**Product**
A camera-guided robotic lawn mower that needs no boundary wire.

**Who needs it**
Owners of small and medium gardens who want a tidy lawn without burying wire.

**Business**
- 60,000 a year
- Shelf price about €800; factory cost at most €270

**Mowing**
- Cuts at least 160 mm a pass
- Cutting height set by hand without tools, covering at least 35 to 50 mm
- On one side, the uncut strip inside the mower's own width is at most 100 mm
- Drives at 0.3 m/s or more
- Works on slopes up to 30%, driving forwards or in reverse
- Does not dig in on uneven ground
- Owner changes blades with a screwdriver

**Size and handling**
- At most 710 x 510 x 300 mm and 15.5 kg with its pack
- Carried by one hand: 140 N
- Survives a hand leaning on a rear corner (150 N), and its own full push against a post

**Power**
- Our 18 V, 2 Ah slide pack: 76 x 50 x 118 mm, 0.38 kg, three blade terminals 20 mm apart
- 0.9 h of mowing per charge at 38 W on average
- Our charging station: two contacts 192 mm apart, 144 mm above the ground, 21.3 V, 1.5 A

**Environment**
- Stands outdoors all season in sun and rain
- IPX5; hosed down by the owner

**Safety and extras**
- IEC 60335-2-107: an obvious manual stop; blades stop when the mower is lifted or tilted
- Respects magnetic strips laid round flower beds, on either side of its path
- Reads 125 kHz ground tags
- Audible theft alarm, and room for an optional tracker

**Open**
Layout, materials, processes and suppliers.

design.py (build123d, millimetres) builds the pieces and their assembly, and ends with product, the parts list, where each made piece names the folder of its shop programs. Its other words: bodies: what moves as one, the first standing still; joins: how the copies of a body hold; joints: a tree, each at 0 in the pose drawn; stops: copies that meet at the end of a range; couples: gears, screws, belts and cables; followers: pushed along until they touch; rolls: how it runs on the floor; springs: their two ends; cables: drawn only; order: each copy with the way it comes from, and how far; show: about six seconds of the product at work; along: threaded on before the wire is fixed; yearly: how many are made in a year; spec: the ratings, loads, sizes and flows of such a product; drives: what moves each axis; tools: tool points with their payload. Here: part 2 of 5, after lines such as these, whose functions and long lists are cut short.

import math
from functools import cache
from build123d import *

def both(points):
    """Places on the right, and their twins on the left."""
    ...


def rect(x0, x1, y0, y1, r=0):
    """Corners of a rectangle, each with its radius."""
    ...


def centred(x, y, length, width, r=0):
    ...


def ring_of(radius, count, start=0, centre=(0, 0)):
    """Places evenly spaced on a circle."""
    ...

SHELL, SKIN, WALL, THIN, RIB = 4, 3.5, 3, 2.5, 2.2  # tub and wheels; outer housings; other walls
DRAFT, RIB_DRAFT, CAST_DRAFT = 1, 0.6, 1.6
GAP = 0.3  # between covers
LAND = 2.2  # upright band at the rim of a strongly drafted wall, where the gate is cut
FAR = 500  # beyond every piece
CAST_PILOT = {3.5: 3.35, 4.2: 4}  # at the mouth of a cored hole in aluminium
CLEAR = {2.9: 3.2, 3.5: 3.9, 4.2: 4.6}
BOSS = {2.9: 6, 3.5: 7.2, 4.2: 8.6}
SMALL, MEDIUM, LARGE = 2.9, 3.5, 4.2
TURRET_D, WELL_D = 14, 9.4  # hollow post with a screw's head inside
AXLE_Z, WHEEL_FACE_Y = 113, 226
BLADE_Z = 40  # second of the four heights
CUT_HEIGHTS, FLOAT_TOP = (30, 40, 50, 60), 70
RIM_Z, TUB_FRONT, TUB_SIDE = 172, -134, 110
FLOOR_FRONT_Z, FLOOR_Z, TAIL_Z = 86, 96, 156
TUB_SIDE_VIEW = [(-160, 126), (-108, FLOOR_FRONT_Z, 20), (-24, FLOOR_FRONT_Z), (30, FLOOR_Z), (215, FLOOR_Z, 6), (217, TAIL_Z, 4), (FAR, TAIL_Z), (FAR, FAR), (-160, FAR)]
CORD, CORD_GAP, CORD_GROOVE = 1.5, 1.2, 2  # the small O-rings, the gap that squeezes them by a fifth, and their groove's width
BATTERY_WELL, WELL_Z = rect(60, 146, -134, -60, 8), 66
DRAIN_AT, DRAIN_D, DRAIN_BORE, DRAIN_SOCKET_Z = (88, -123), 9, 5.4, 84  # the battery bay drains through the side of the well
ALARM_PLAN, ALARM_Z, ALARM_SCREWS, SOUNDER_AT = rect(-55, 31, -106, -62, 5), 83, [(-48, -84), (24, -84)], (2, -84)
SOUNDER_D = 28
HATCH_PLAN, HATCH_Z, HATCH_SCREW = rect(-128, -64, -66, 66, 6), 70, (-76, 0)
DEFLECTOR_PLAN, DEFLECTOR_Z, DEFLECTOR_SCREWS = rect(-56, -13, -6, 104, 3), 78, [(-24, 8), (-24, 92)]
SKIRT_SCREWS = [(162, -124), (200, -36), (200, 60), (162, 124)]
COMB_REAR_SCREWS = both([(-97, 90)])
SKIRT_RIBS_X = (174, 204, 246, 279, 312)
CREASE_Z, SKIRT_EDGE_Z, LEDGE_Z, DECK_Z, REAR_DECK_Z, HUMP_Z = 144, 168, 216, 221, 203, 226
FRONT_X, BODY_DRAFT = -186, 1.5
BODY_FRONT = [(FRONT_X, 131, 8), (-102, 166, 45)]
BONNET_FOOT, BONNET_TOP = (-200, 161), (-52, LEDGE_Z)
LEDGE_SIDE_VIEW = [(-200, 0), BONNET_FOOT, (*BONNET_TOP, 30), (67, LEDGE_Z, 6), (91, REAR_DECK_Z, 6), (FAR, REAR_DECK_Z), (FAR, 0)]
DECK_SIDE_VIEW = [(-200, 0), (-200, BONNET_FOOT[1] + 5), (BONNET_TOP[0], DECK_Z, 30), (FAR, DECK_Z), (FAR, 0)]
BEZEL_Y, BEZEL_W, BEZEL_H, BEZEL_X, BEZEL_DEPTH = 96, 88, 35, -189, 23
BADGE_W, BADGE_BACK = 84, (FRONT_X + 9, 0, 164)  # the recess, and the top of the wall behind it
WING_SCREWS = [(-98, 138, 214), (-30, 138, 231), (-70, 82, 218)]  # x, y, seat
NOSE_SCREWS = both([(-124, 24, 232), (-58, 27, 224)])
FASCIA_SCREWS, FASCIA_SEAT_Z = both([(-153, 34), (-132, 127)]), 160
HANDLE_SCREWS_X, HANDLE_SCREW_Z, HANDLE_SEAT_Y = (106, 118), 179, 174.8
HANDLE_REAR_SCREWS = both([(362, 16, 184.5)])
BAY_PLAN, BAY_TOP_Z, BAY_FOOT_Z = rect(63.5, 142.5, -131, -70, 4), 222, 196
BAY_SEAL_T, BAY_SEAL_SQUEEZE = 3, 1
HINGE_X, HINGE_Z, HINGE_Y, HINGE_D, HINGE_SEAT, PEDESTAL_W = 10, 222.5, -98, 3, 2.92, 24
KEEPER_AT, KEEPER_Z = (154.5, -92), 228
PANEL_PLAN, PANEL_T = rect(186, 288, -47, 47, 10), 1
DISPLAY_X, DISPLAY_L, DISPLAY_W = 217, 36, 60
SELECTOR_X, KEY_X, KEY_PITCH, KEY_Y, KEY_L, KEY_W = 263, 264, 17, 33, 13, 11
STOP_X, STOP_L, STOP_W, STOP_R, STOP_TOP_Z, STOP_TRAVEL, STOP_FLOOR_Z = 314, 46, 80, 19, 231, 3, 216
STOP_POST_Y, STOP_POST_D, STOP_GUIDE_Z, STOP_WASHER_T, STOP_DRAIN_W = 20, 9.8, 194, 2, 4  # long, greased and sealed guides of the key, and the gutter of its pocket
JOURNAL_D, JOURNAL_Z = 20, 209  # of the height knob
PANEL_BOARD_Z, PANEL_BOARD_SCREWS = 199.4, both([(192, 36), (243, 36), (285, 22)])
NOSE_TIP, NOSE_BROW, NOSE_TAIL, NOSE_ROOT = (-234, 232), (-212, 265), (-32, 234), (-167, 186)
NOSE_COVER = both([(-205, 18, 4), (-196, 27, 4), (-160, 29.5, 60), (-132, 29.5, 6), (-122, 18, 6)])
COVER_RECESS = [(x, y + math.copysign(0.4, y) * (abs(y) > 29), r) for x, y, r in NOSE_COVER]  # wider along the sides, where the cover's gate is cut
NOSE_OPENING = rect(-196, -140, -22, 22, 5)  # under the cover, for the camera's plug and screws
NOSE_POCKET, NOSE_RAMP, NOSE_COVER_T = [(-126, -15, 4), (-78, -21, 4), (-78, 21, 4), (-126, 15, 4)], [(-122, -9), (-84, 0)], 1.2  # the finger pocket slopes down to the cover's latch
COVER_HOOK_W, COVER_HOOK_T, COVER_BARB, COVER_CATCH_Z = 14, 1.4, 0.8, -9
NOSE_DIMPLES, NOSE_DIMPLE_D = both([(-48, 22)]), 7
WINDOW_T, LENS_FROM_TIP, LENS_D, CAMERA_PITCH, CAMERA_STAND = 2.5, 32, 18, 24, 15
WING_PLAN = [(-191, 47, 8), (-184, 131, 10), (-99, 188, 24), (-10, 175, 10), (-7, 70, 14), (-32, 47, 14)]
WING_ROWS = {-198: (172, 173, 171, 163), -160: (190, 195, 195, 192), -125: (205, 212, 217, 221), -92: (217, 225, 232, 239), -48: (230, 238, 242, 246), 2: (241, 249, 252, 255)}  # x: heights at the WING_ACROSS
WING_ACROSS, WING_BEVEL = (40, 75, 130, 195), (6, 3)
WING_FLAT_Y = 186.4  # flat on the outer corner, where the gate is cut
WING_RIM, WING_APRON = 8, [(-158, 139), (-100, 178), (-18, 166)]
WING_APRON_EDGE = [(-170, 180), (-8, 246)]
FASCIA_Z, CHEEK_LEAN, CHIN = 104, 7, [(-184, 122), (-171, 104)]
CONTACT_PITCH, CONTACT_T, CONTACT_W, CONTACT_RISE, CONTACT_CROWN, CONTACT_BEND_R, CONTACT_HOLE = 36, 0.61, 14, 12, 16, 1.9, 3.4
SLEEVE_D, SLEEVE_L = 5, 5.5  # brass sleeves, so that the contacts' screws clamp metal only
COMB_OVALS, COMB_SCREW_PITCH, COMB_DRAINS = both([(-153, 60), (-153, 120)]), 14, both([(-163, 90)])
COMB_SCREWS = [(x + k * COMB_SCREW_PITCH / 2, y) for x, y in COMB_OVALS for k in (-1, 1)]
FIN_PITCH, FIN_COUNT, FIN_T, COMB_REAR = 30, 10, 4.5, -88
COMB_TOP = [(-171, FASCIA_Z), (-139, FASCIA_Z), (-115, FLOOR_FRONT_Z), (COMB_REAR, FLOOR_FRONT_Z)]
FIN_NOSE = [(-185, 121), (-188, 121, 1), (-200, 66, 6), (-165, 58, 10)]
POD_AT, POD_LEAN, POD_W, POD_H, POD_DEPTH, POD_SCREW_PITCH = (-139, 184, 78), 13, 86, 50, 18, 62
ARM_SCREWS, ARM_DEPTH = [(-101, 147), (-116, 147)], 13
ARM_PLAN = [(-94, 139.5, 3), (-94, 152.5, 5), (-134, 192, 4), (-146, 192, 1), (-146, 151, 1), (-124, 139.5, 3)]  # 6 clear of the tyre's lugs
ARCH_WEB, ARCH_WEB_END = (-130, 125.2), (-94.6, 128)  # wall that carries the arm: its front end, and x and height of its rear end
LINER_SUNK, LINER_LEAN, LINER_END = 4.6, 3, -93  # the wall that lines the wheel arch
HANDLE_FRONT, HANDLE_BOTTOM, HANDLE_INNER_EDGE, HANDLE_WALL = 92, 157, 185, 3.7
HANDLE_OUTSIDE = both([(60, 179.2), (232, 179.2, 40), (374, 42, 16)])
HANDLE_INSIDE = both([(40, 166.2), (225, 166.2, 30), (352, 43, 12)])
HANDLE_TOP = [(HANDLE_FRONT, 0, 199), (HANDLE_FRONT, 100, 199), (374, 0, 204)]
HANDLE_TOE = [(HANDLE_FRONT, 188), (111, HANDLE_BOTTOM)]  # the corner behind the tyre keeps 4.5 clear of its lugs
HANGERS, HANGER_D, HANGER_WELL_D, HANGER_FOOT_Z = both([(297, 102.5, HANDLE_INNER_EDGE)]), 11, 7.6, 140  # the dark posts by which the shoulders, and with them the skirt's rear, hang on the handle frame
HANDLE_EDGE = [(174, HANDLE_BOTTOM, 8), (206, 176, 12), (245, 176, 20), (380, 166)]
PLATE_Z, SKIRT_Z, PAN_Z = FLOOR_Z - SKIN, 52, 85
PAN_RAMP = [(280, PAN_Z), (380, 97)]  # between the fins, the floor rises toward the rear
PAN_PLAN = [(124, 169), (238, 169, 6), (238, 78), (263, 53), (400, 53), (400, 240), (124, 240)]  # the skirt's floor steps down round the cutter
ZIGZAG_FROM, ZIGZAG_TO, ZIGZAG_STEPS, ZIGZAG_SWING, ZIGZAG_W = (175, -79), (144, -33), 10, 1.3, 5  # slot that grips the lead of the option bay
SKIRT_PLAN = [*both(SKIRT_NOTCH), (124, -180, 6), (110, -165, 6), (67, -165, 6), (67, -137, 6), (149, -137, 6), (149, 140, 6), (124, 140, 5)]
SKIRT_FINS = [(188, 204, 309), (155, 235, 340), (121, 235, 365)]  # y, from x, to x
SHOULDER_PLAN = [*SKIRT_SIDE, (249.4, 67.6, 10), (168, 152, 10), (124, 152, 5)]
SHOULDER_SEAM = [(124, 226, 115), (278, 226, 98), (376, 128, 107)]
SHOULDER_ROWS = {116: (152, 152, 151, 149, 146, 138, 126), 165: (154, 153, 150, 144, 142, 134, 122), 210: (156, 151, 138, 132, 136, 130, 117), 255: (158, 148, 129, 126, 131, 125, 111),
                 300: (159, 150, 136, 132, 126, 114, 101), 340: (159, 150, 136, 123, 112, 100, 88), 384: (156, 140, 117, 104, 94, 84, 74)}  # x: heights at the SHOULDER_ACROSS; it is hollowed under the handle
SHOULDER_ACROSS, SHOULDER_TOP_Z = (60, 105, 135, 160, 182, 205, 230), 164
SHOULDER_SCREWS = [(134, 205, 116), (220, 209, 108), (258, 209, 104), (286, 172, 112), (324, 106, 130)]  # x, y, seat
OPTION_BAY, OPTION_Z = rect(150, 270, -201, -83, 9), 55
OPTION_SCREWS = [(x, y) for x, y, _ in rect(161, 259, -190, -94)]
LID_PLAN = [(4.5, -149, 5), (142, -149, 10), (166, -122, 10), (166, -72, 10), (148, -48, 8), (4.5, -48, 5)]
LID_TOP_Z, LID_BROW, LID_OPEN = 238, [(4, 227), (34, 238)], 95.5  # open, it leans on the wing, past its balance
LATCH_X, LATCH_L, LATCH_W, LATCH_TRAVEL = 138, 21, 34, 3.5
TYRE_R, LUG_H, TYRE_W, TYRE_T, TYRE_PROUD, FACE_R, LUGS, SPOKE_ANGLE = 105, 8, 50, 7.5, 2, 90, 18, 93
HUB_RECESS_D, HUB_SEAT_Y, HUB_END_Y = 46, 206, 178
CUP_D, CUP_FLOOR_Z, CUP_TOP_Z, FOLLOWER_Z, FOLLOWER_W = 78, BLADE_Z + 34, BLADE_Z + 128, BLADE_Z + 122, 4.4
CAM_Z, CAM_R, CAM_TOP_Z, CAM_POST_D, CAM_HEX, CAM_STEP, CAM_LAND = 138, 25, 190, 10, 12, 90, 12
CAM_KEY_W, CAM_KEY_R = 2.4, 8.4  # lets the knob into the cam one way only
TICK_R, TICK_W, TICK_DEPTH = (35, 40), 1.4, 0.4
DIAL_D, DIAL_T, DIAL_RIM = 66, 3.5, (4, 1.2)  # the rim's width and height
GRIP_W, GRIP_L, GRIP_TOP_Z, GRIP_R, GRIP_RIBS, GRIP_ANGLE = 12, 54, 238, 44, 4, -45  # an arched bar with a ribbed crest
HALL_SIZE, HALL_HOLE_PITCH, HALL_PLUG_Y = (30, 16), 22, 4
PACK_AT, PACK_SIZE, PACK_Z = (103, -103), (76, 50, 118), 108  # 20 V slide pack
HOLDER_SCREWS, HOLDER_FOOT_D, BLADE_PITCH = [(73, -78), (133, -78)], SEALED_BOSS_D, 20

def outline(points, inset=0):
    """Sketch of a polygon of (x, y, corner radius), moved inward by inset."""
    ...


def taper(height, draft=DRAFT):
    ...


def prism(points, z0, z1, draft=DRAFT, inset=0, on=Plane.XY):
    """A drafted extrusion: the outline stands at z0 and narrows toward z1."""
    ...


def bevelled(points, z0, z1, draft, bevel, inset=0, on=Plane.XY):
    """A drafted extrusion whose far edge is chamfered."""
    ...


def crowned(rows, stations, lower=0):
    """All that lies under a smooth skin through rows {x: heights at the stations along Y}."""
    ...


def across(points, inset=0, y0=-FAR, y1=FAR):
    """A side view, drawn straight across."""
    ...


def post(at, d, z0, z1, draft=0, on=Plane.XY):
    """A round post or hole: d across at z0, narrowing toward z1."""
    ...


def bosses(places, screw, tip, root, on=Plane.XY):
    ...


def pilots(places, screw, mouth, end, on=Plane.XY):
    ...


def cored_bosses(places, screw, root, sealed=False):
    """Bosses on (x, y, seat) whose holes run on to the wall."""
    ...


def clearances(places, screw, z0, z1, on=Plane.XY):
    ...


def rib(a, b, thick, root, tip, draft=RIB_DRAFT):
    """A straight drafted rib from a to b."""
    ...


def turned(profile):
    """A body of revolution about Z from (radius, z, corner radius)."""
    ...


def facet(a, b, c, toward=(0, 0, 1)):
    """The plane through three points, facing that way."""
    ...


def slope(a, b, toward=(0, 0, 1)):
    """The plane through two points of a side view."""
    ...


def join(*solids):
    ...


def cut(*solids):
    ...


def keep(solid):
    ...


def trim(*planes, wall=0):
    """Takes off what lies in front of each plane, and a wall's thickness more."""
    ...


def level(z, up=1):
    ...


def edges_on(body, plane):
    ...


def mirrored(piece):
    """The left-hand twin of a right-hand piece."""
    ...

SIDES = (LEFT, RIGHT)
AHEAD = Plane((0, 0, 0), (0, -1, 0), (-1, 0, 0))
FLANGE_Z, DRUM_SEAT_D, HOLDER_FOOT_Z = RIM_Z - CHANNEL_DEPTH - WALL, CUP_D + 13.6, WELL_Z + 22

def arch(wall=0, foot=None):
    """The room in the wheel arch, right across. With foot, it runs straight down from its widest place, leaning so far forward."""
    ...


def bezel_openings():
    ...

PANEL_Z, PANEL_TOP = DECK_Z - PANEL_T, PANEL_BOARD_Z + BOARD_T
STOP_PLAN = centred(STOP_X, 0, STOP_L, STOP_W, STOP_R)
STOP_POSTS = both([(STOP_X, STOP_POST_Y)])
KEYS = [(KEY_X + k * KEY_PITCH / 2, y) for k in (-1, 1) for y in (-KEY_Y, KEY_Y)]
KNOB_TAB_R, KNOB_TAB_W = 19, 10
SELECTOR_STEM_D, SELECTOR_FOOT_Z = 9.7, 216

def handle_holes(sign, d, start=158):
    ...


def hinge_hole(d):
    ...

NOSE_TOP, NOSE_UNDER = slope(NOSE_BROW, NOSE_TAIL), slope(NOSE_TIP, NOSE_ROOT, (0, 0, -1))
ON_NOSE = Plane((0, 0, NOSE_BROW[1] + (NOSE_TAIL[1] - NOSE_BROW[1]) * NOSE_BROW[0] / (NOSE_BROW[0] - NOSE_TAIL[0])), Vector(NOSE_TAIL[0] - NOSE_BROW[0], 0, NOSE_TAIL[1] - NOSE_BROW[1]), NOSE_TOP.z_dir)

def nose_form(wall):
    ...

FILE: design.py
COVER_ENDS = (NOSE_COVER[0][0], NOSE_COVER[4][0])  # where its hooks hang
POCKET_FLOOR = slope(*NOSE_RAMP, (0, 0, -1))


def finger_pocket(wall):
    with BuildPart() as pocket:
        join(prism(NOSE_POCKET, 1, -16, 20, -wall))
        trim(POCKET_FLOOR, wall=-wall)
    return ON_NOSE.location * pocket.part


def make_nose():
    front, rear = COVER_ENDS
    catch = across([(front + 1, 0), (front + 1, COVER_CATCH_Z), (front - 2.2, COVER_CATCH_Z), (front - 4.6, 0)]) & prism(centred(front, 0, 20, COVER_HOOK_W), 0, COVER_CATCH_Z - 1)
    with BuildPart() as room:
        join(nose_form(WALL))
        cut(finger_pocket(THIN), ON_NOSE.location * catch, *cored_bosses(NOSE_SCREWS, LARGE, 270, sealed=True))
    with BuildPart() as nose:
        join(nose_form(0))
        cut(across(DECK_SIDE_VIEW, -GAP), room.part)
        trim(NOSE_UNDER, wall=WINDOW_T)
        trim(Plane.YZ.offset(NOSE_TAIL[0] + 5.2))
        cut(prism(COVER_RECESS, -NOSE_COVER_T, 1, -15, -0.1, ON_NOSE), finger_pocket(0), prism(NOSE_OPENING, -WALL - 0.5, 1, -15, 0, ON_NOSE), *[post(p, NOSE_DIMPLE_D, -0.6, 1, -30, ON_NOSE) for p in NOSE_DIMPLES])
        cut(prism(centred(front + 10, 0, 20, COVER_HOOK_W + 2 * GAP), 1, -14, -RIB_DRAFT, -0.1, ON_NOSE), prism(centred(rear - 12, 0, 24, COVER_HOOK_W + 2 * GAP), -14, 1, -RIB_DRAFT, -0.15, ON_NOSE))  # for the cover's hooks
    return nose.part


def cover_hook(x, way, catch):
    """Hangs from the cover's edge at x; its barb points that way along X, with a lead-in of 27 degrees."""
    profile = [(-COVER_HOOK_T - 0.2, -NOSE_COVER_T), (0, -NOSE_COVER_T), (0.1, catch), (COVER_BARB, catch), (COVER_BARB - 0.02, catch - 0.5), (-0.6, catch - 3.2), (0.2 - COVER_HOOK_T, catch - 3.2)]
    with BuildPart() as hook:
        join(across([(x + way * out, z) for out, z in profile]))
        keep(prism(centred(x, 0, 10, COVER_HOOK_W), -NOSE_COVER_T, catch - 4))
    return hook.part


def make_nose_cover():
    """Snaps into the nose. A finger in the pocket presses the rear hook free."""
    with BuildPart() as cover:
        join(prism(NOSE_COVER, -NOSE_COVER_T, 0.3))
        join(cover_hook(COVER_ENDS[0], -1, COVER_CATCH_Z - 0.05), cover_hook(COVER_ENDS[1], 1, NOSE_RAMP[0][1] - THIN - 0.1))
    return cover.part


CAMERA_SCREWS = both([(LENS_FROM_TIP, CAMERA_PITCH / 2 + 2)])
WINDOW_PLAN = both([(1.5, 22, 3), (14, 34.5, 5), (89.7, 40.5, 2)])  # it reaches down to the bonnet
LENS_BARREL_D, LENS_RING_Z, LENS_LEAD_IN, CAMERA_BACK = 14, 3.5, (1.8, 18), 8  # an O-ring seals the room behind the cover glass, and goes in by a lead-in of that length and angle


def make_camera_window():
    """The dark underside of the nose, which carries the camera."""
    lens, seat, seat_end = (LENS_FROM_TIP, 0), LENS_BARREL_D + 2 * CORD_GAP, LENS_RING_Z + CORD_GROOVE
    mouth = seat_end + LENS_LEAD_IN[0]
    with BuildPart() as window:
        join(prism(WINDOW_PLAN, WINDOW_T, 0, 3))
        join(*bosses(CAMERA_SCREWS, SMALL, CAMERA_STAND, 1), post(lens, LENS_D + 2.5, 1, mouth, DRAFT))
        cut(post(lens, LENS_BARREL_D + 0.6, 0, seat_end, -DRAFT), post(lens, seat, LENS_RING_Z, seat_end), post(lens, seat, seat_end, mouth, -LENS_LEAD_IN[1]),
            post(lens, LENS_D + 0.2, 0, 1.1), *pilots(CAMERA_SCREWS, SMALL, CAMERA_STAND, WINDOW_T))
    return window.part


def under_wing(lower):
    return crowned(WING_ROWS, WING_ACROSS, lower)


def wing_form(wall):
    with BuildPart() as form:
        join(prism(WING_PLAN, 160, 270, 1, wall - 1))
        keep(under_wing(1.1 * wall))
    return form.part


def make_right_wing():
    """One smooth panel with a bevelled edge; an apron closes the gap under its outer side."""
    with BuildPart() as apron:
        join(*[rib(a, b, 3.2, 255, 175) for a, b in zip(WING_APRON, WING_APRON[1:])], post(WING_APRON[1], 3.6, 255, 175, RIB_DRAFT))
        trim(slope(*WING_APRON_EDGE, (0, 0, -1)))
        join(*cored_bosses(WING_SCREWS[:2], LARGE, 260), *cored_bosses(WING_SCREWS[2:], LARGE, 260, sealed=True))
        keep(under_wing(2))
    with BuildPart() as wing:
        join(wing_form(0))
        top = wing.faces().sort_by(Axis.Z)[-1]
        chamfer(top.edges(), *WING_BEVEL, reference=top)
        cut(wing_form(SKIN), under_wing(WING_RIM))
        join(apron.part)
        cut(across([(-200, 0), (-200, BONNET_FOOT[1]), BONNET_TOP, (BONNET_TOP[0], 0)], -0.6))
        trim(Plane((0, WING_FLAT_Y, 0), z_dir=(0, 1, 0)))
    return wing.part


def make_left_wing():
    return mirrored(make_right_wing())


# ---------------------------------------------------------------- fascia, comb and corner pods
CONTACT_SCREWS = [(s * BEZEL_Y + k * CONTACT_PITCH / 2, CREASE_Z) for s in (-1, 1) for k in (-1, 1)]
BULKHEAD_X = BEZEL_X + BEZEL_DEPTH
FASCIA_RIBS = [((BULKHEAD_X + 1.55, 74), (BULKHEAD_X + 1.55, 40), 124), ((BULKHEAD_X + 1.55, 40), (-158, 36.6), 124), ((-143.4, 121.3), (-137.6, 124.2), 117),
               ((-138.6, 70), (-138.6, 125), 119)]  # they carry a push on a pod to the turrets


FASCIA_PLAN = both([*BODY_FRONT, (-60, BODY_FRONT[1][1])])


def fascia_form(wall):
    with BuildPart() as form:
        join(prism(FASCIA_PLAN, CREASE_Z - GAP, FASCIA_Z + wall, CHEEK_LEAN, wall))
        trim(slope(*CHIN, (0, 0, -1)), wall=wall)
    return form.part


def lined(wall, foot):
    """The fascia's form, sunk in both wheel arches; there it rises behind the upper housing to line them."""
    with BuildPart() as form:
        join(fascia_form(wall))
        cut(arch(wall, foot))
        join(prism(FASCIA_PLAN, SKIRT_EDGE_Z + 1, FASCIA_Z + wall, LINER_LEAN, LINER_SUNK + wall) & arch(wall, foot))
    return form.part


@cache
def fascia_shell(foot=None):
    floor = FASCIA_Z + WALL
    with BuildPart() as room:
        join(lined(WALL, 2))
        cut(*bosses(COMB_SCREWS, MEDIUM, floor + 10, FASCIA_Z))
    with BuildPart() as webs:
        join(*[rib((x, y), (ARCH_WEB_END[0], y), WALL, floor - 1, CREASE_Z - 2) for x, y in both([ARCH_WEB])])
        trim(slope((-112, CREASE_Z - 2), ARCH_WEB_END))
    with BuildPart() as fascia:
        join(lined(0, foot))
        cut(room.part)
        cut(*bezel_openings(), across([(LINER_END, FASCIA_Z - 1), (LINER_END - 1.2, RIM_Z), (0, RIM_Z), (0, FASCIA_Z - 1)]), prism(rect(TUB_FRONT - 3, 0, -TUB_SIDE - 13, TUB_SIDE + 13, 14), FASCIA_Z - 1, CREASE_Z, -DRAFT))
        join(webs.part, *[post(p, TURRET_D, FASCIA_SEAT_Z, FASCIA_Z, -DRAFT) for p in FASCIA_SCREWS], *bosses([(x, s * y) for x, y in ARM_SCREWS for s in (-1, 1)], MEDIUM, floor + 9, floor - 1),
             *[prism(centred(BULKHEAD_X + 1.55, y, 2.7, CONTACT_PITCH + 12), CREASE_Z + 8, floor - 1, -0.5) for y in (-BEZEL_Y, BEZEL_Y)],
             *[rib(a, b, THIN, floor - 1, top) for *ends, top in FASCIA_RIBS for a, b in (ends, [(x, -y) for x, y in ends])],
             prism(centred(*BADGE_BACK[:2], 2.2, BADGE_W + 6), BADGE_BACK[2], 114.6, -RIB_DRAFT))
        cut(prism(rect(FRONT_X - 8, FRONT_X + 7, -BADGE_W / 2, BADGE_W / 2), CREASE_Z, 131, 8))
        cut(*[post(p, WELL_D, FASCIA_SEAT_Z - WALL, FASCIA_Z, -DRAFT) for p in FASCIA_SCREWS], *clearances(FASCIA_SCREWS, LARGE, FASCIA_SEAT_Z - WALL, FASCIA_SEAT_Z),
            *pilots(COMB_SCREWS, MEDIUM, FASCIA_Z, floor + 8), *pilots(both(ARM_SCREWS), MEDIUM, FASCIA_Z, floor + 9))
    return fascia.part


def contact_holes():
    return [post(p, SLEEVE_D + 0.1, -BULKHEAD_X - 6, FAR, 0, AHEAD) for p in CONTACT_SCREWS]


def make_fascia():
    with BuildPart() as fascia:
        join(fascia_shell())
        cut(*contact_holes())
    return fascia.part


def make_bezel():
    """The red cup round a charging contact; Z points forward."""
    plan = centred(0, 0, BEZEL_W, BEZEL_H, BEZEL_H / 2)
    with BuildPart() as bezel:
        join(prism(plan, BEZEL_DEPTH, 0))
        cut(prism(plan, BEZEL_DEPTH, THIN, DRAFT, 3.6))
        fillet(edges_on(bezel, level(BEZEL_DEPTH)), 1)
        with Locations((0, 0, THIN)), GridLocations(CONTACT_PITCH, 0, 2, 1):
            Hole(SLEEVE_D / 2 + 0.05)
    return bezel.part


def make_comb():
    half = FIN_PITCH * (FIN_COUNT - 1) / 2
    notch = HATCH_PLAN[2][1] + 3
    fins = []
    for k in range(FIN_COUNT):
        y = k * FIN_PITCH - half
        back = [(-140, 60, 10), (COMB_REAR - 2, 72, 4), (COMB_REAR - 1.5, FLOOR_FRONT_Z - 1), (COMB_TOP[2][0], FLOOR_FRONT_Z - 1)] if abs(y) > notch else [(-136, 62, 4), (-133, FASCIA_Z - 6)]
        with BuildPart() as fin:
            join(rib((-210, y), (COMB_REAR + 5, y), FIN_T, FIN_NOSE[0][1] + 1, 50))
            keep(across([*FIN_NOSE, *back, *COMB_TOP[1::-1]]))
        fins.append(fin.part)
    with BuildPart() as comb:
        join(across([*COMB_TOP, *[(x + (-0.1, -1, -1, 0.1)[k], z - WALL) for k, (x, z) in enumerate(COMB_TOP[::-1])]]))
        keep(prism(rect(-FAR, 0, -half - FIN_T / 2 - 0.6, half + FIN_T / 2 + 0.6), FASCIA_Z, FLOOR_FRONT_Z - WALL, RIB_DRAFT))
        cut(prism(rect(COMB_TOP[1][0] - 2, 0, -notch, notch), 110, 60, -DRAFT))
        join(*fins)
        for at in COMB_OVALS:
            oval = centred(*at, COMB_SCREW_PITCH + 12, 13, 6.5)
            join(prism(oval, FASCIA_Z - 1, FASCIA_Z - WALL - 4))
            cut(prism(oval, FASCIA_Z - WALL - 4, FASCIA_Z - WALL, DRAFT, 1.9))
        cut(*[post(p, 4, FASCIA_Z - WALL, FASCIA_Z) for p in COMB_DRAINS], *clearances(COMB_SCREWS, MEDIUM, FASCIA_Z - WALL, FASCIA_Z), *clearances(COMB_REAR_SCREWS, LARGE, FLOOR_FRONT_Z - WALL, FLOOR_FRONT_Z))
    return comb.part


def pod_plane(sign):
    """The joint between a pod and its arm; Z points forward, X across."""
    lean = math.radians(POD_LEAN)
    return Plane((POD_AT[0], sign * POD_AT[1], POD_AT[2]), (0, -1, 0), (-math.cos(lean), 0, -math.sin(lean)))

POD_PLAN = [(sx * (POD_W / 2 - cx), sy * (POD_H / 2 - cy), 8) for sx, sy, order in ((1, -1, 1), (1, 1, -1), (-1, 1, 1), (-1, -1, -1)) for cx, cy in ((9, 0), (0, 9))[::order]]
POD_SCREWS = [(-POD_SCREW_PITCH / 2, -7), (POD_SCREW_PITCH / 2, -7)]
HALL_SCREWS = [(-HALL_HOLE_PITCH / 2, 0), (HALL_HOLE_PITCH / 2, 0)]
POD_BOARD_Z, POD_LEAD_AT, POD_LEAD_D = 8, (18, -14), 8


def make_pod():
    """Houses a sensor for the magnetic strip."""
    with BuildPart() as room:
        join(bevelled(POD_PLAN, 0, POD_DEPTH - WALL - 0.5, 3, 2.5, THIN))
        cut(*bosses(POD_SCREWS, MEDIUM, 0, POD_DEPTH), *bosses(HALL_SCREWS, SMALL, POD_BOARD_Z, POD_DEPTH))
    with BuildPart() as pod:
        join(prism(POD_PLAN, 0, LAND, 0), bevelled(POD_PLAN, LAND, POD_DEPTH, 3, 4))
        cut(room.part, prism(centred(0, 0, 44, 12, 6), POD_DEPTH, POD_DEPTH - 1.5, 30))
        cut(*pilots(POD_SCREWS, MEDIUM, 0, POD_DEPTH - 4), *pilots(HALL_SCREWS, SMALL, POD_BOARD_Z, POD_DEPTH - 2.9))
    return pod.part


# The arm is drawn out of its mould along its back plate
ARM_FRAME = Location((POD_AT[0], 0, POD_AT[2]), (0, -POD_LEAN - RIB_DRAFT, 0))
ARM_BACK_T = 3.2


def in_arm(shape):
    return ARM_FRAME.inverse() * shape


@cache
def arm_shell():
    top = Plane(in_arm(level(FASCIA_Z).location))
    corners = [(in_arm(Pos(x, y, FASCIA_Z)).position.X, y, r) for x, y, r in ARM_PLAN]
    z0 = POD_H / 2 + 6
    with BuildPart() as room:
        join(prism(corners, -10, z0, RIB_DRAFT, 2 + taper(z0 + 10)))
        trim(top, wall=WALL)
        cut(*[rib((0, y - 26), (26, y + 2), 1.8, z0, -10) for y in (172, 183, 194)], rib((0, 181), (28, 153), 1.8, z0, -10))
    with BuildPart() as arm:
        join(prism(corners, z0, -10))
        trim(top, Plane(top.offset(-ARM_DEPTH).origin, z_dir=-top.z_dir), Plane((1.5, 0, 0), z_dir=(-1, 0, 0)))
        cut(room.part)
        plate = [(x - math.copysign(taper(POD_H / 2 - y), x), y + 3 * (y > 0), r) for x, y, r in POD_PLAN]
        join(in_arm(prism(plate, 0, -ARM_BACK_T - 1, 0, on=pod_plane(1))).split(Plane((ARM_BACK_T, 0, 0), z_dir=(1, 0, -0.012)), Keep.BOTTOM))
        trim(top)
        cut(*[post((in_arm(Pos(x, y, FASCIA_Z - 1.5)).position.X, y), 4.6, -10, z0) for x, y in ARM_SCREWS])
    return arm.part


def arm_holes():
    on = pod_plane(1)
    return [in_arm(hole) for hole in (*[post(p, CLEAR[MEDIUM], 1, -FAR, 0, on) + post(p, 7.4, -THIN, -FAR, 0, on) for p in POD_SCREWS], post(POD_LEAD_AT, POD_LEAD_D, 1, -FAR, 0, on))]


def make_right_pod_arm():
    with BuildPart() as arm:
        join(arm_shell())
        cut(*arm_holes())
    return arm.part


def make_left_pod_arm():
    return mirrored(make_right_pod_arm())


# ---------------------------------------------------------------- handle frame, skirt and shoulders
HANDLE_PLANE = facet(*HANDLE_TOP)


@cache
def handle_shell():
    """A die-cast channel, open below, that runs round the rear of the body."""
    with BuildPart() as channel:
        join(prism(HANDLE_OUTSIDE, HANDLE_BOTTOM, 210, CAST_DRAFT, HANDLE_WALL))
        cut(prism(HANDLE_INSIDE, HANDLE_INNER_EDGE, 210, -CAST_DRAFT, -WALL))
        trim(HANDLE_PLANE, wall=HANDLE_WALL)
        fillet(edges_on(channel, HANDLE_PLANE.offset(-HANDLE_WALL)), 1.8)
        trim(slope((HANDLE_FRONT + WALL, HANDLE_BOTTOM), (HANDLE_FRONT + WALL + 1.6, 210)))
        cut(*[post(p, BOSS[LARGE], p[2], 210, -CAST_DRAFT) for p in HANDLE_REAR_SCREWS], *[post(p, BOSS[MEDIUM], p[2], 210, -CAST_DRAFT) for p in HANGERS],
            *[rib((x - 2, s * (y - 2)), (x + 16, s * (y + 16)), WALL, 210, HANDLE_INNER_EDGE, CAST_DRAFT) for x, y in ((250, 139), (292, 97.5), (322, 69)) for s in (-1, 1)])
    with BuildPart() as handle:
        join(prism(HANDLE_OUTSIDE, HANDLE_BOTTOM, 210, CAST_DRAFT))
        cut(prism(HANDLE_INSIDE, HANDLE_BOTTOM, 210, -CAST_DRAFT))
        trim(HANDLE_PLANE, slope((HANDLE_FRONT, HANDLE_BOTTOM), (HANDLE_FRONT + 1.6, 210)))
        fillet(edges_on(handle, HANDLE_PLANE), 2)
        cut(channel.part, across([(HANDLE_EDGE[0][0] - 12, 150), *HANDLE_EDGE[1:], (380, 150)]), prism(HANDLE_INSIDE, HANDLE_INNER_EDGE, 150, -CAST_DRAFT, -WALL))
        cut(*[post(p, CAST_PILOT[screw], p[2] - 1, p[2] + deep, CAST_DRAFT) for places, screw, deep in ((HANGERS, MEDIUM, 10.5), (HANDLE_REAR_SCREWS, LARGE, 13.5)) for p in places])
        trim(slope(*HANDLE_TOE, (0, 0, -1)))
    return handle.part


def handle_recess(side):
    """The oval that holds the heads of two screws."""
    z = (HANDLE_SCREW_Z - AXLE_Z) * side.y_dir.Z
    return prism(centred(sum(HANDLE_SCREWS_X) / 2, z, 22, 10, 5), HANDLE_SEAT_Y + 2.4, 230, -5, on=side)


def make_handle_frame():
    with BuildPart() as handle:
        join(handle_shell())
        cut(*[handle_recess(side) for side in SIDES], *handle_holes(1, CLEAR[LARGE], 172), *handle_holes(-1, CLEAR[LARGE], 172))
    return handle.part


SEAM = facet(*SHOULDER_SEAM)


def zigzag():
    a, b = Vector(ZIGZAG_FROM), Vector(ZIGZAG_TO)
    middle = [a + (b - a) * (k / ZIGZAG_STEPS) + Vector(ZIGZAG_SWING * (-1) ** k, 0) for k in range(ZIGZAG_STEPS + 1)]
    return [(p.X + s * ZIGZAG_W / 2, p.Y) for s in (-1, 1) for p in middle[::s]]


def make_skirt():
    pan = prism(PAN_PLAN, FLOOR_Z, PAN_Z, 5)
    pans = [pan, mirrored(pan)]
    body, under_ramp = prism(SKIRT_PLAN, FLOOR_Z, SKIRT_Z - 1), [(260, SKIRT_Z - 2), *PAN_RAMP, (PAN_RAMP[1][0], SKIRT_Z - 2)]
    with BuildPart() as room:
        join(prism(PAN_PLAN, FLOOR_Z, PAN_Z + SKIN, 5, SKIN), prism(rect(0, FAR, 0, FAR), FLOOR_Z, 140, 0))
        keep(prism(SHOULDER_PLAN, PAN_Z, 140, -RIB_DRAFT, SKIN + 0.4))
        trim(slope(*PAN_RAMP, (0, 0, -1)), wall=SKIN)
        cut(*[rib((x, 60), (x, 230), THIN, PAN_Z, 140) for x in SKIRT_RIBS_X])
    with BuildPart() as upstand:
        join(prism(SHOULDER_PLAN, FLOOR_Z, 140))
        trim(SEAM)
    with BuildPart() as fins:
        for y, start, end in SKIRT_FINS:
            side_view = [(start + 1, FLOOR_Z), (start + 16, SKIRT_Z, 6), (min(end - 8, 340), SKIRT_Z, 6), (end - 3, 64 if end > 350 else SKIRT_Z + 8, 4), (end + 10, FLOOR_Z)]
            join(rib((start, y), (end + 12, y), 4, FLOOR_Z, SKIRT_Z - 2) & across(side_view))
        keep(body)
    with BuildPart() as bay:
        join(prism(OPTION_BAY, PLATE_Z + 1, OPTION_Z))
        cut(prism(OPTION_BAY, OPTION_Z, PLATE_Z + 1, RIB_DRAFT, WALL + 0.2))
        join(*bosses(OPTION_SCREWS, MEDIUM, OPTION_Z + THIN, PLATE_Z + 1))
    with BuildPart() as skirt:
        inside = prism(SKIRT_PLAN, SKIRT_Z - 1, FLOOR_Z, RIB_DRAFT, SKIN + 0.5)
        join(body, upstand.part, mirrored(upstand.part))
        cut(inside.split(level(PLATE_Z), Keep.BOTTOM) - pans, inside & across(under_ramp))
        cut(prism(rect(40, 200, -219, 219), SKIRT_Z - 2, PLATE_Z) - pans)  # open toward the front
        cut(*[across(under_ramp, 0, s * 98, s * FAR) for s in (-1, 1)], across([(120, 68), (143, SKIRT_Z - 2), (120, SKIRT_Z - 2)]), across([(324, SKIRT_Z - 2), (370, 68), (370, SKIRT_Z - 2)]))
        join(fins.part, mirrored(fins.part) - prism(OPTION_BAY, FLOOR_Z + 1, SKIRT_Z - 3, -RIB_DRAFT, 2.4), bay.part,
             rib((128, 188), (168, 188), 4, PLATE_Z + 1, SKIRT_Z + 3) & across([(129, FLOOR_Z), (140, SKIRT_Z + 4, 5), (164, SKIRT_Z + 4, 4), (167, FLOOR_Z)]))
        cut(room.part, mirrored(room.part), prism(zigzag(), PLATE_Z, FLOOR_Z, 3))
        join(*[post(p, TURRET_D, p[2], PAN_Z + 1, -DRAFT) - across(under_ramp, -1) for p in both(SHOULDER_SCREWS)])
        cut(*[post(p, WELL_D, p[2] - WALL, PAN_Z - 0.5, -DRAFT) for p in both(SHOULDER_SCREWS)], *[post(p, CLEAR[LARGE], p[2] - WALL, p[2]) for p in both(SHOULDER_SCREWS)],
            *[post(p, HANGER_WELL_D + 1, FLOOR_Z, PAN_Z, -DRAFT) for p in HANGERS],  # for the hangers' screws and their driver
            *clearances(SKIRT_SCREWS, LARGE, PLATE_Z, FLOOR_Z), *pilots(OPTION_SCREWS, MEDIUM, OPTION_Z + THIN, OPTION_Z + 15),
            *[post(p, 4, OPTION_Z + 15, FLOOR_Z, -DRAFT) for p in OPTION_SCREWS])
    return skirt.part


def shoulder_form(wall):
    with BuildPart() as form:
        join(crowned(SHOULDER_ROWS, SHOULDER_ACROSS, 1.1 * wall))
        keep(prism(SHOULDER_PLAN, FLOOR_Z - 6, SHOULDER_TOP_Z, DRAFT, wall - 0.6))
    return form.part


def make_right_shoulder():
    hanger = HANGERS[0]
    with BuildPart() as room:
        join(shoulder_form(SHELL))
        cut(*cored_bosses(SHOULDER_SCREWS, LARGE, SHOULDER_TOP_Z))
    with BuildPart() as shoulder:
        join(shoulder_form(0))
        fillet(shoulder.faces().sort_by(SortBy.AREA).filter_by(GeomType.BSPLINE)[-1].edges(), 2)
        cut(room.part)
        cut(prism(rect(100, 400, 50, 240), 80, 160, 0).split(SEAM.offset(0.1), Keep.BOTTOM) - [post(p, BOSS[LARGE] + 1, p[2], 160, -DRAFT) for p in SHOULDER_SCREWS])
        join(post(hanger, HANGER_D, hanger[2], HANGER_FOOT_Z, -DRAFT) - room.part)
        cut(post(hanger, HANGER_WELL_D, hanger[2] - WALL, HANGER_FOOT_Z, -DRAFT), post(hanger, CLEAR[MEDIUM], hanger[2] - WALL, hanger[2]))
    return shoulder.part


def make_left_shoulder():
    return mirrored(make_right_shoulder())


# ---------------------------------------------------------------- hatches underneath
def make_option_cover():
    """Closes the bay for the optional tracker."""
    with BuildPart() as cover:
        join(prism(OPTION_BAY, OPTION_Z + THIN, OPTION_Z, DRAFT, WALL + 0.8))
        cut(prism(OPTION_BAY, OPTION_Z, OPTION_Z + 0.6, 30, 16), *clearances(OPTION_SCREWS, MEDIUM, OPTION_Z, OPTION_Z + THIN))
    return cover.part


def make_alarm_hatch():
    face = ALARM_Z - THIN
    grille = [p for p in (Vector(SOUNDER_AT) + Vector(3.2 * i, 3.2 * j) for i in range(-3, 4) for j in range(-3, 4)) if (p - Vector(SOUNDER_AT)).length < 10.5]
    with BuildPart() as hatch:
        join(prism(ALARM_PLAN, ALARM_Z, face), prism(rect(-42, 18, -103, -65, 12), face + 1, face - 1, 20), post(SOUNDER_AT, SOUNDER_D + 4, face + 1, ALARM_Z + 3, DRAFT))
        cut(post(SOUNDER_AT, SOUNDER_D + 0.1, ALARM_Z, ALARM_Z + 3))
        cut(post(SOUNDER_AT, 26, face - 1, face + 0.8, 20), *[post(tuple(p), 1.6, face, ALARM_Z) for p in grille], *clearances(ALARM_SCREWS, SMALL, face, ALARM_Z))
    return hatch.part


def make_front_hatch():
    """A stepped cover over the tag reader."""
    def form(wall):
        with BuildPart() as box:
            join(bevelled(rect(-112, HATCH_PLAN[1][0], -HATCH_PLAN[2][1], HATCH_PLAN[2][1], 6), 104, HATCH_Z + 2 + wall, DRAFT, 1.5, wall - 0.3),
                 bevelled(rect(HATCH_PLAN[0][0], -103, -57, 57, 5), 104, HATCH_Z - 3 + wall, DRAFT, 1.5, wall))
        return box.part
    with BuildPart() as hatch:
        join(form(0))
        cut(form(THIN), across(TUB_SIDE_VIEW, -0.05), *clearances([HATCH_SCREW], SMALL, HATCH_Z, HATCH_Z + 6))
    return hatch.part


def make_deflector():
    """A ramp that leads the grass under the shield's front edge."""
    def form(wall):
        with BuildPart() as ramp:
            join(prism(DEFLECTOR_PLAN, FLOOR_Z, DEFLECTOR_Z + wall, DRAFT, wall))
            trim(slope((DEFLECTOR_PLAN[0][0], FLOOR_FRONT_Z - 2.6), (-38, DEFLECTOR_Z), (0, 0, -1)), wall=wall)
        return ramp.part
    with BuildPart() as deflector:
        join(form(0))
        cut(form(THIN), across(TUB_SIDE_VIEW, -0.05), *clearances(DEFLECTOR_SCREWS, SMALL, DEFLECTOR_Z, DEFLECTOR_Z + THIN))
    return deflector.part


# ---------------------------------------------------------------- battery lid, latch and holder
LID_CEILING = LID_TOP_Z - THIN
LATCH_Y = KEEPER_AT[1]
LATCH_SPRING = (LATCH_X - 24, LATCH_X - 10, LID_CEILING - 3)  # from x, to x, height
LATCH_SPRING_D, LATCH_POST = 5, (7, 9)


def lid_form(wall):
    with BuildPart() as form:
        join(bevelled(LID_PLAN, REAR_DECK_Z - 1, LID_TOP_Z - wall, 1.5, 5 - wall / 2, wall))
        trim(slope(*LID_BROW), wall=wall)
    return form.part


@cache
def lid_shell():
    with BuildPart() as room:
        join(lid_form(THIN))
        cut(rib((LATCH_SPRING[0] - 0.8, LATCH_Y - 2.2), (LATCH_SPRING[0] - 0.8, LATCH_Y + 2.2), 1.6, LID_TOP_Z - 1, LID_CEILING - 5),  # seat of the latch's spring
            *[rib((HINGE_X - 5, y), (HINGE_X + 7, y), 4, LID_TOP_Z - 1, LEDGE_Z) for y in (HINGE_Y - PEDESTAL_W / 2 - 1.5, HINGE_Y + PEDESTAL_W / 2 + 1.5)],  # knuckles
            *[rib((x, -126), (x, -70), 1.6, LID_TOP_Z - 1, PACK_Z + PACK_SIZE[2] + 1) for x in (76, 94)])  # hold the pack down
    with BuildPart() as lid:
        join(lid_form(0))
        cut(room.part, Pos(X=2) * across(LEDGE_SIDE_VIEW, -GAP), across([(0, LEDGE_Z), (0, HINGE_Z + 1), (HINGE_X + 1, LEDGE_Z)]),
            prism(centred(HINGE_X - 2, HINGE_Y, 20, PEDESTAL_W + 1), LEDGE_Z, LID_TOP_Z, -DRAFT),
            prism(centred(LATCH_X - LATCH_TRAVEL / 2, LATCH_Y, LATCH_POST[0] + LATCH_TRAVEL, LATCH_POST[1] + 0.5, 1), LID_CEILING, LID_TOP_Z, 0))
        cut(*[rib(a, b, 1.2, LID_TOP_Z - 0.5, LID_TOP_Z + 1, -10) for a, b in (((56, -66), (78, -84)), ((82, -85), (122, -85)))])  # styling grooves
    return lid.part


def make_battery_lid():
    with BuildPart() as lid:
        join(lid_shell())
        cut(hinge_hole(HINGE_D + 0.3))
    return lid.part


def make_latch_button():
    plan, z = centred(LATCH_X, LATCH_Y, LATCH_L, LATCH_W, 7), LID_TOP_Z + 0.1
    with BuildPart() as button:
        join(bevelled(plan, z, z + 3.4, 5, 1.2), prism(centred(LATCH_X, LATCH_Y, *LATCH_POST, 1), z, LID_CEILING - 2.2, RIB_DRAFT))
        cut(*pilots([(LATCH_X, LATCH_Y)], SMALL, LID_CEILING - 3, z + 2.3), prism(centred(LATCH_X - 5, LATCH_Y, 5, LATCH_W - 12, 2.4), z + 3.4, z + 2, 15))  # finger dip
    return button.part


def make_latch_bolt():
    """Slides under the lid; its sloping tongue catches below the keeper's washer."""
    top, tongue, tip = LID_CEILING - 0.15, KEEPER_Z - 0.2, KEEPER_AT[0] - BOSS[MEDIUM] / 2 - GAP
    with BuildPart() as bolt:
        join(across([(LATCH_SPRING[0] - 4, top), (LATCH_X + 9.9, top), (LATCH_X + 10.2, tongue), (tip, tongue), (tip - 0.1, tongue - 0.6), (tip - 3.2, tongue - 4.4), (LATCH_X + 7.2, tongue - 4.4),
                     (LATCH_X + 6.9, top - 5), (LATCH_SPRING[1] + 2.6, top - 5), (LATCH_SPRING[1] + 2.4, top - 7.6), (LATCH_SPRING[0] - 3.8, top - 7.6)]))
        keep(prism(centred(LATCH_X - 5, LATCH_Y, 60, 12.6), top, tongue - 5))
        cut(prism(rect(LATCH_SPRING[0] - 1.8, LATCH_SPRING[1], LATCH_Y - 2.7, LATCH_Y + 2.7), top - 5.6, top, -RIB_DRAFT),
            prism(centred(LATCH_X, LATCH_Y, *LATCH_POST, 1), LID_CEILING - 2.2, top, 0, -0.1), *clearances([(LATCH_X, LATCH_Y)], SMALL, top - 6, top))
    return bolt.part


PACK_BACK_Y, PACK_SEAT_Z, HOLDER_TOP_Z = PACK_AT[1] + PACK_SIZE[1] / 2, PACK_Z - 3.5, BAY_FOOT_Z - BAY_SEAL_T + BAY_SEAL_SQUEEZE
RAIL_TOP_Z, RAIL_FROM_BACK = PACK_Z + 56, 8
TERMINAL_T, TERMINAL_W, TERMINAL_H, TERMINAL_Z, TAB_W, TAB_L = 0.76, 9, 10.5, PACK_Z - 1, 6.3, 20  # the tab takes a 6.3 x 0.8 receptacle, DIN 46244
TERMINALS = [(PACK_AT[0] + k * BLADE_PITCH, PACK_BACK_Y - 9) for k in (-1, 0, 1)]  # plus, thermistor, minus
TERMINAL_PLAN = [(s * x, y, r) for s in (1, -1) for x, y, r in [(TAB_W / 2 - 0.8, -TAB_L, 0), (TAB_W / 2, 1 - TAB_L, 0), (TAB_W / 2, 0, 0), (TERMINAL_W / 2, 0, 0), (TERMINAL_W / 2, TERMINAL_H, 1.5)][::s]]
TERMINAL_HOLES, TERMINAL_HOLE_D = [(0, -6), (0, 4 - TAB_L)], 1.8  # one keys the potting, one catches the receptacle
HOLDER_FLOOR_Z, HOLDER_FALL = 98, 0.05  # at the drain, and its rise from there
HOLDER_FLOORS = [Plane((*DRAIN_AT, HOLDER_FLOOR_Z), z_dir=(s * HOLDER_FALL, HOLDER_FALL, -1)) for s in (-1, 1)]


def make_pack_holder():
    """Shaft, rails and seat for the 20 V slide pack: a room of its own, outside the sealed body. Its floor falls to the drain; terminals and screws stand on islands above it."""
    x0, x1, low, top = PACK_AT[0] - PACK_SIZE[0] / 2, PACK_AT[0] + PACK_SIZE[0] / 2, HOLDER_FLOOR_Z - 5, HOLDER_TOP_Z
    plan = rect(x0 - 0.1, x1 + 0.1, PACK_BACK_Y - PACK_SIZE[1] - 1.7, PACK_BACK_Y + 7, 2)
    step = FLOOR_Z + SHELL + GAP  # below it, the holder narrows into the tub's well
    stepped = lambda wall: prism(BATTERY_WELL, step + wall, low, DRAFT, SHELL + 0.6 + wall) + prism(BATTERY_WELL, step + wall, top, 0, -20)
    with BuildPart() as room:
        join(prism(plan, low, top, -RIB_DRAFT))
        keep(stepped(THIN))
        trim(*HOLDER_FLOORS)
        cut(*[post(p, HOLDER_FOOT_D, PACK_SEAT_Z, low, -RIB_DRAFT) for p in HOLDER_SCREWS], *[prism(centred(*p, 13, 7, 2), TERMINAL_Z, low, -DRAFT) for p in TERMINALS],
            *[rib((x, PACK_BACK_Y - 42), (x, PACK_BACK_Y - 15), RIB + 0.1, low, PACK_Z) for x in (x0 + 8, PACK_AT[0], x1 - 8)],
            *[rib((x - way * 2, PACK_BACK_Y - RAIL_FROM_BACK), (x + way * 2.7, PACK_BACK_Y - RAIL_FROM_BACK), 3.6, low, RAIL_TOP_Z) for x, way in ((x0, 1), (x1, -1))])
    with BuildPart() as holder:
        join(prism(plan, low, top, -RIB_DRAFT, -THIN - 0.1))
        keep(stepped(0))
        trim(*HOLDER_FLOORS, wall=-WALL)
        join(*[post(p, HOLDER_FOOT_D + 0.3, PACK_SEAT_Z - 1, HOLDER_FOOT_Z, RIB_DRAFT) for p in HOLDER_SCREWS],
             post(DRAIN_AT, DRAIN_D + 2.4, DRAIN_SOCKET_Z + 0.2, HOLDER_FLOOR_Z, -RIB_DRAFT), post(DRAIN_AT, DRAIN_D, DRAIN_SOCKET_Z + 0.2, DRAIN_SOCKET_Z - 4.5, RIB_DRAFT))
        cut(room.part, *[post(p, CLEAR[MEDIUM], HOLDER_FOOT_Z, PACK_SEAT_Z, -RIB_DRAFT) for p in HOLDER_SCREWS], post(DRAIN_AT, DRAIN_BORE, DRAIN_SOCKET_Z - 4.5, HOLDER_FLOOR_Z + 2, -RIB_DRAFT))
        cut(*[prism(centred(*p, TAB_W + 0.2, 1), TERMINAL_Z - WALL, TERMINAL_Z, 0) for p in TERMINALS], *[prism(centred(*p, TAB_W + 2, 2.6, 0.8), TERMINAL_Z - WALL, low, -DRAFT) for p in TERMINALS])  # slots, and cups for the potting
    return holder.part


BAY_SEAL_OUTSIDE, BAY_SEAL_INSIDE = [rect(BAY_PLAN[0][0] - more, BAY_PLAN[2][0] + more, BAY_PLAN[0][1] - more, BAY_PLAN[2][1] + more, BAY_PLAN[0][2] + more) for more in (3.6, 0.2)]


def make_bay_seal():
    """Self-adhesive foam between the holder's rim and the upper housing."""
    with BuildPart() as seal:
        with BuildSketch():
            add(outline(BAY_SEAL_OUTSIDE))
            add(outline(BAY_SEAL_INSIDE), mode=Mode.SUBTRACT)
        extrude(amount=BAY_SEAL_T)
    return seal.part


def bent_strip(path, thick, width, radius):
    """Strip along a polyline in the XZ plane, which is its underside."""
    with BuildPart() as strip:
        with BuildSketch(Plane.XZ):
            turns = [math.copysign(1, (b[0] - a[0]) * (c[1] - b[1]) - (b[1] - a[1]) * (c[0] - b[0])) for a, b, c in zip(path, path[1:], path[2:])]
            normals = [Vector(a[1] - b[1], b[0] - a[0]).normalized() for a, b in zip(path, path[1:])]
            mitres = [normals[0], *[(m + n) / (1 + m.dot(n)) for m, n in zip(normals, normals[1:])], normals[-1]]
            under = [(*p, r) for p, r in zip(path, [0, *[radius + thick * (t > 0) for t in turns], 0])]
            over = [(p[0] + m.X * thick, p[1] + m.Y * thick, r) for p, m, r in zip(path, mitres, [0, *[radius + thick * (t < 0) for t in turns], 0])]
            add(outline([*under, *over[::-1]]))
        extrude(amount=width / 2, both=True)
    return strip.part


def make_pack_terminal():
    """A flat blade, potted in the holder's floor; its lead plugs on in the dry room below."""
    with BuildPart() as terminal:
        with BuildSketch():
            add(outline(TERMINAL_PLAN))
            with Locations(*TERMINAL_HOLES):
                Circle(TERMINAL_HOLE_D / 2, mode=Mode.SUBTRACT)
        extrude(amount=TERMINAL_T)
    return terminal.part


CONTACT_PATH = [(-CONTACT_PITCH / 2 - 5, 0), (-CONTACT_CROWN / 2 - 4, 0), (-CONTACT_CROWN / 2, CONTACT_RISE), (CONTACT_CROWN / 2, CONTACT_RISE), (CONTACT_CROWN / 2 + 4, 0), (CONTACT_PITCH / 2 + 5, 0)]


def make_charging_contact():
    with BuildPart() as contact:
        join(bent_strip(CONTACT_PATH, CONTACT_T, CONTACT_W, CONTACT_BEND_R))
        cut(*[post((k * CONTACT_PITCH / 2, 0), CONTACT_HOLE, 0, CONTACT_T) for k in (-1, 1)])
    return contact.part


# ---------------------------------------------------------------- control panel and height knob
SELECTOR_D, SELECTOR_Z, SELECTOR_H, ENCODER_SEAT, ENCODER_SHAFT_L = 39, DECK_Z + 1, 8.5, 6.5, 20
SELECTOR_PUSH, ENCODER_BUSH_L = 0.5, 7  # stroke of the encoder's push switch, EC11


OVERLAY_OPENINGS, OVERLAY_SHAFT_HOLE = [centred(DISPLAY_X, 0, DISPLAY_L + 4, DISPLAY_W + 4, 3), *[centred(*p, KEY_L + 0.8, KEY_W + 0.8, 3.4) for p in KEYS]], SELECTOR_STEM_D + 0.9
DISPLAY_WINDOW_PLAN = centred(0, 0, DISPLAY_L + 3.8, DISPLAY_W + 3.8, 2.9)


def make_panel_overlay():
    with BuildPart() as overlay:
        with BuildSketch():
            add(outline(PANEL_PLAN))
            add([outline(plan) for plan in OVERLAY_OPENINGS], mode=Mode.SUBTRACT)
            with Locations((SELECTOR_X, 0)):
                Circle(OVERLAY_SHAFT_HOLE / 2, mode=Mode.SUBTRACT)
        extrude(amount=PANEL_T)
    return overlay.part


def make_display_window():
    with BuildPart() as window:
        extrude(outline(DISPLAY_WINDOW_PLAN), amount=PANEL_T)
    return window.part


TACT_H = 2.5  # height of the switches on the panel board


def make_keypad():
    """Two rubber keys on a thin web, whose rim is bonded under the deck; their pegs press the board's switches."""
    under, keys = DECK_Z - SKIN - PANEL_TOP, [(k * KEY_PITCH / 2, 0) for k in (-1, 1)]
    plan, web = centred(0, 0, KEY_PITCH + KEY_L + 4.6, KEY_W + 9, 3), under - 0.5
    with BuildPart() as pad:
        join(prism(plan, web - 0.9, under))
        cut(prism(plan, under, web, DRAFT, 1.2))
        join(*[bevelled(centred(*p, KEY_L, KEY_W, 3), web, under + SKIN + 1.4, DRAFT, 0.8) for p in keys], *[post(p, 4.6, web, TACT_H + 0.15, DRAFT) for p in keys])
    return pad.part


def make_selector():
    top, stem_end = SELECTOR_Z + SELECTOR_H, PANEL_TOP + ENCODER_SEAT + ENCODER_SHAFT_L
    with BuildPart() as seat:  # grips the end of the encoder's 6 mm D shaft, and widens toward its mouth
        for end, draft in ((stem_end, 0), (stem_end - 10, -RIB_DRAFT)):
            join(post((0, 0), 5.96, stem_end - 3, end, draft) & prism(rect(-4, 4, -4, 1.48), stem_end - 3, end, draft))
    with BuildPart() as knob:
        join(turned([(0, top - 0.8), (13, top - 0.8), (14, top), (SELECTOR_D / 2 - 3, top), (SELECTOR_D / 2 - 0.2, top - 2.5), (SELECTOR_D / 2, SELECTOR_Z), (SELECTOR_D / 2 - 2, SELECTOR_Z),
                     (SELECTOR_D / 2 - 2.2, top - 3.6), (SELECTOR_D / 2 - 3.4, stem_end), (SELECTOR_STEM_D / 2 + 0.1, stem_end), (SELECTOR_STEM_D / 2 - 0.04, SELECTOR_FOOT_Z), (0, SELECTOR_FOOT_Z)]))
        cut(seat.part, post((0, 0), 6.3, SELECTOR_FOOT_Z, stem_end - 9.5))
    return knob.part


STOP_YOKE_Z, STOP_MAGNET_TOP, STOP_SPRING_Z = STOP_GUIDE_Z - THIN, PANEL_BOARD_Z - 1, STOP_FLOOR_Z + STOP_WASHER_T


def make_stop_key():
    foot, ceiling = STOP_FLOOR_Z + STOP_TRAVEL, STOP_TOP_Z - THIN
    with BuildPart() as key:
        join(bevelled(STOP_PLAN, foot, STOP_TOP_Z, 2, 3))
        cut(bevelled(STOP_PLAN, foot, ceiling, 2, 1.8, 2.2))
        join(*[post(p, STOP_POST_D - 2 * taper(STOP_FLOOR_Z - STOP_GUIDE_Z, RIB_DRAFT), STOP_GUIDE_Z, ceiling + 1, -RIB_DRAFT) for p in STOP_POSTS])
        cut(*pilots(STOP_POSTS, LARGE, STOP_GUIDE_Z, ceiling))
    return key.part


def make_stop_yoke():
    """Ties the key's posts under the panel board. Its magnet gives the Hall switches 75 mT at rest and 25 mT pressed, so a lost magnet stops the mower too"""
    with BuildPart() as yoke:
        join(prism(centred(STOP_X, 0, 15, 2 * STOP_POST_Y + 14, 6), STOP_YOKE_Z, STOP_GUIDE_Z), post((STOP_X, 0), 9.8, STOP_GUIDE_Z - 1, STOP_MAGNET_TOP, DRAFT))
        cut(post((STOP_X, 0), 6.1, STOP_MAGNET_TOP - 3, STOP_MAGNET_TOP), *clearances(STOP_POSTS, LARGE, STOP_YOKE_Z, STOP_GUIDE_Z))
    return yoke.part


def hexagon(across_flats):
    return [(x, y, 0.5) for x, y in ring_of(across_flats / math.sqrt(3), 6)]


KNOB_FOOT, KNOB_HEX = JOURNAL_Z - 0.2, 14


def grip_form(wall):
    """The bar on the dial, turned to GRIP_ANGLE."""
    r, pitch = GRIP_R - wall, GRIP_W / GRIP_RIBS
    crest = [(r - sunk, (k + f) * pitch - GRIP_W / 2) for k in range(GRIP_RIBS) for f, sunk in ((0, 0.6), (0.25, 0), (0.75, 0))] if not wall else [(r, -GRIP_W / 2)]
    with BuildPart() as grip:
        join(prism(centred(0, 0, GRIP_L, GRIP_W, 4), DECK_Z + GAP, GRIP_TOP_Z + 1, 4, wall))
        keep(Pos(Z=GRIP_TOP_Z - GRIP_R) * Rot(X=90) * turned([(0, -GRIP_W / 2), *crest, (crest[0][0], GRIP_W / 2), (0, GRIP_W / 2)]))
    return Rot(Z=GRIP_ANGLE) * grip.part


def make_height_knob():
    dial, r = DECK_Z + GAP, DIAL_D / 2
    face, rim = dial + DIAL_T, dial + DIAL_T + DIAL_RIM[1]
    journal = post((0, 0), JOURNAL_D - 0.1, KNOB_FOOT, 270, -0.5) - prism(hexagon(KNOB_HEX + 0.2), KNOB_FOOT, 270, RIB_DRAFT)
    with BuildPart() as room:
        join(grip_form(2.4), turned([(0, dial), (r - 2.5, dial), (r - 2.8, DECK_Z + 1.6, 0.8), (0, DECK_Z + 1.6)]))
        cut(journal)
    with BuildPart() as knob:
        join(turned([(0, dial), (r, dial), (r, face - 1), (r - 2, rim), (r - DIAL_RIM[0] + 1, rim), (r - DIAL_RIM[0], face), (0, face)]), grip_form(0))
        cut(room.part)
        join(journal.split(level(dial), Keep.BOTTOM), post((0, 0), BOSS[MEDIUM] + 0.4, KNOB_FOOT + 8, GRIP_TOP_Z - 2, -RIB_DRAFT))
        cut(*pilots([(0, 0)], MEDIUM, KNOB_FOOT + 8, GRIP_TOP_Z - 3), Rot(Z=GRIP_ANGLE) * rib((r - DIAL_RIM[0], 0), (r - 1, 0), TICK_W, rim - TICK_DEPTH, rim + 0.5, -10))  # pointer
    return knob.part

def make_knob_shaft():
    """Keeps the knob in the deck and keys it to the cam."""
    end = CAM_TOP_Z - 16
    with BuildPart() as shaft:
        join(post((0, 0), 28, KNOB_FOOT, KNOB_FOOT - WALL, DRAFT), prism(centred(14, 0, 16, KNOB_TAB_W, 1), KNOB_FOOT, KNOB_FOOT - WALL),
             prism(hexagon(KNOB_HEX), KNOB_FOOT, KNOB_FOOT + 8, RIB_DRAFT), prism(hexagon(CAM_HEX + 0.3), KNOB_FOOT - 1, end, RIB_DRAFT) & turned([(0, end), (4.9, end), (8, end + 4), (8.5, KNOB_FOOT), (0, KNOB_FOOT)]),
             rib((5, 0), (CAM_KEY_R, 0), CAM_KEY_W, KNOB_FOOT - 1, end + 6))
        cut(post((0, 0), 7.1, KNOB_FOOT + 5, end, -RIB_DRAFT), *clearances([(0, 0)], MEDIUM, KNOB_FOOT, KNOB_FOOT + 8))
    return shaft.part


def make_height_cam():
    """Four lands joined by ramps; the deck's weight keeps its follower on one of them."""
    track = []
    for height in CUT_HEIGHTS[::-1]:
        middle, z = -CAM_STEP * (height - BLADE_Z) / 10, FOLLOWER_Z + height - BLADE_Z
        track += [(middle - CAM_LAND, z + 0.6), (middle - CAM_LAND / 2, z), (middle + CAM_LAND / 2, z), (middle + CAM_LAND, z + 0.6)]
    fine = [(a + (b - a) * k / n, u + (v - u) * k / n) for (a, u), (b, v) in zip(track, track[1:]) for n in [math.ceil((b - a) / 12)] for k in range(n)] + track[-1:]
    fine = [(track[0][0] - 1, CAM_Z + 1), *fine, (track[-1][0] + 1, CAM_Z + 1)]
    with BuildPart() as ramp:
        loft([Rot(Z=a) * (Plane.XZ * outline(rect(CAM_R - 6, CAM_R + 3, CAM_Z, z))) for a, z in fine], ruled=True)
        keep(turned([(CAM_R - 4.2, CAM_Z), (CAM_R, CAM_Z), (CAM_R - 1, CAM_TOP_Z), (CAM_R - 3.2, CAM_TOP_Z)]))
    with BuildPart() as cam:
        join(post((0, 0), 2 * CAM_R + 2, CAM_Z, CAM_Z + WALL, DRAFT), ramp.part, post((0, 0), 18.4, CAM_Z + 1, CAM_TOP_Z, RIB_DRAFT))
        cut(post((0, 0), CAM_POST_D + 0.1, CAM_Z, CAM_Z + 24, RIB_DRAFT), prism(hexagon(CAM_HEX + 0.5), CAM_TOP_Z, CAM_Z + 27, RIB_DRAFT))
        cut(post((0, 0), CAM_HEX + 3.6, CAM_TOP_Z, CAM_TOP_Z - 2, 45), rib((5, 0), (12, 0), CAM_KEY_W + 0.6, CAM_TOP_Z, CAM_TOP_Z - 12))  # lead-in, and the slot for the key
    return cam.part


# ---------------------------------------------------------------- wheels; Z runs outward, 0 at the orange face
RIM_R, TYRE_IN = TYRE_R - TYRE_T, TYRE_PROUD - TYRE_W
HUB_SEAT, HUB_END = HUB_SEAT_Y - WHEEL_FACE_Y, HUB_END_Y - WHEEL_FACE_Y
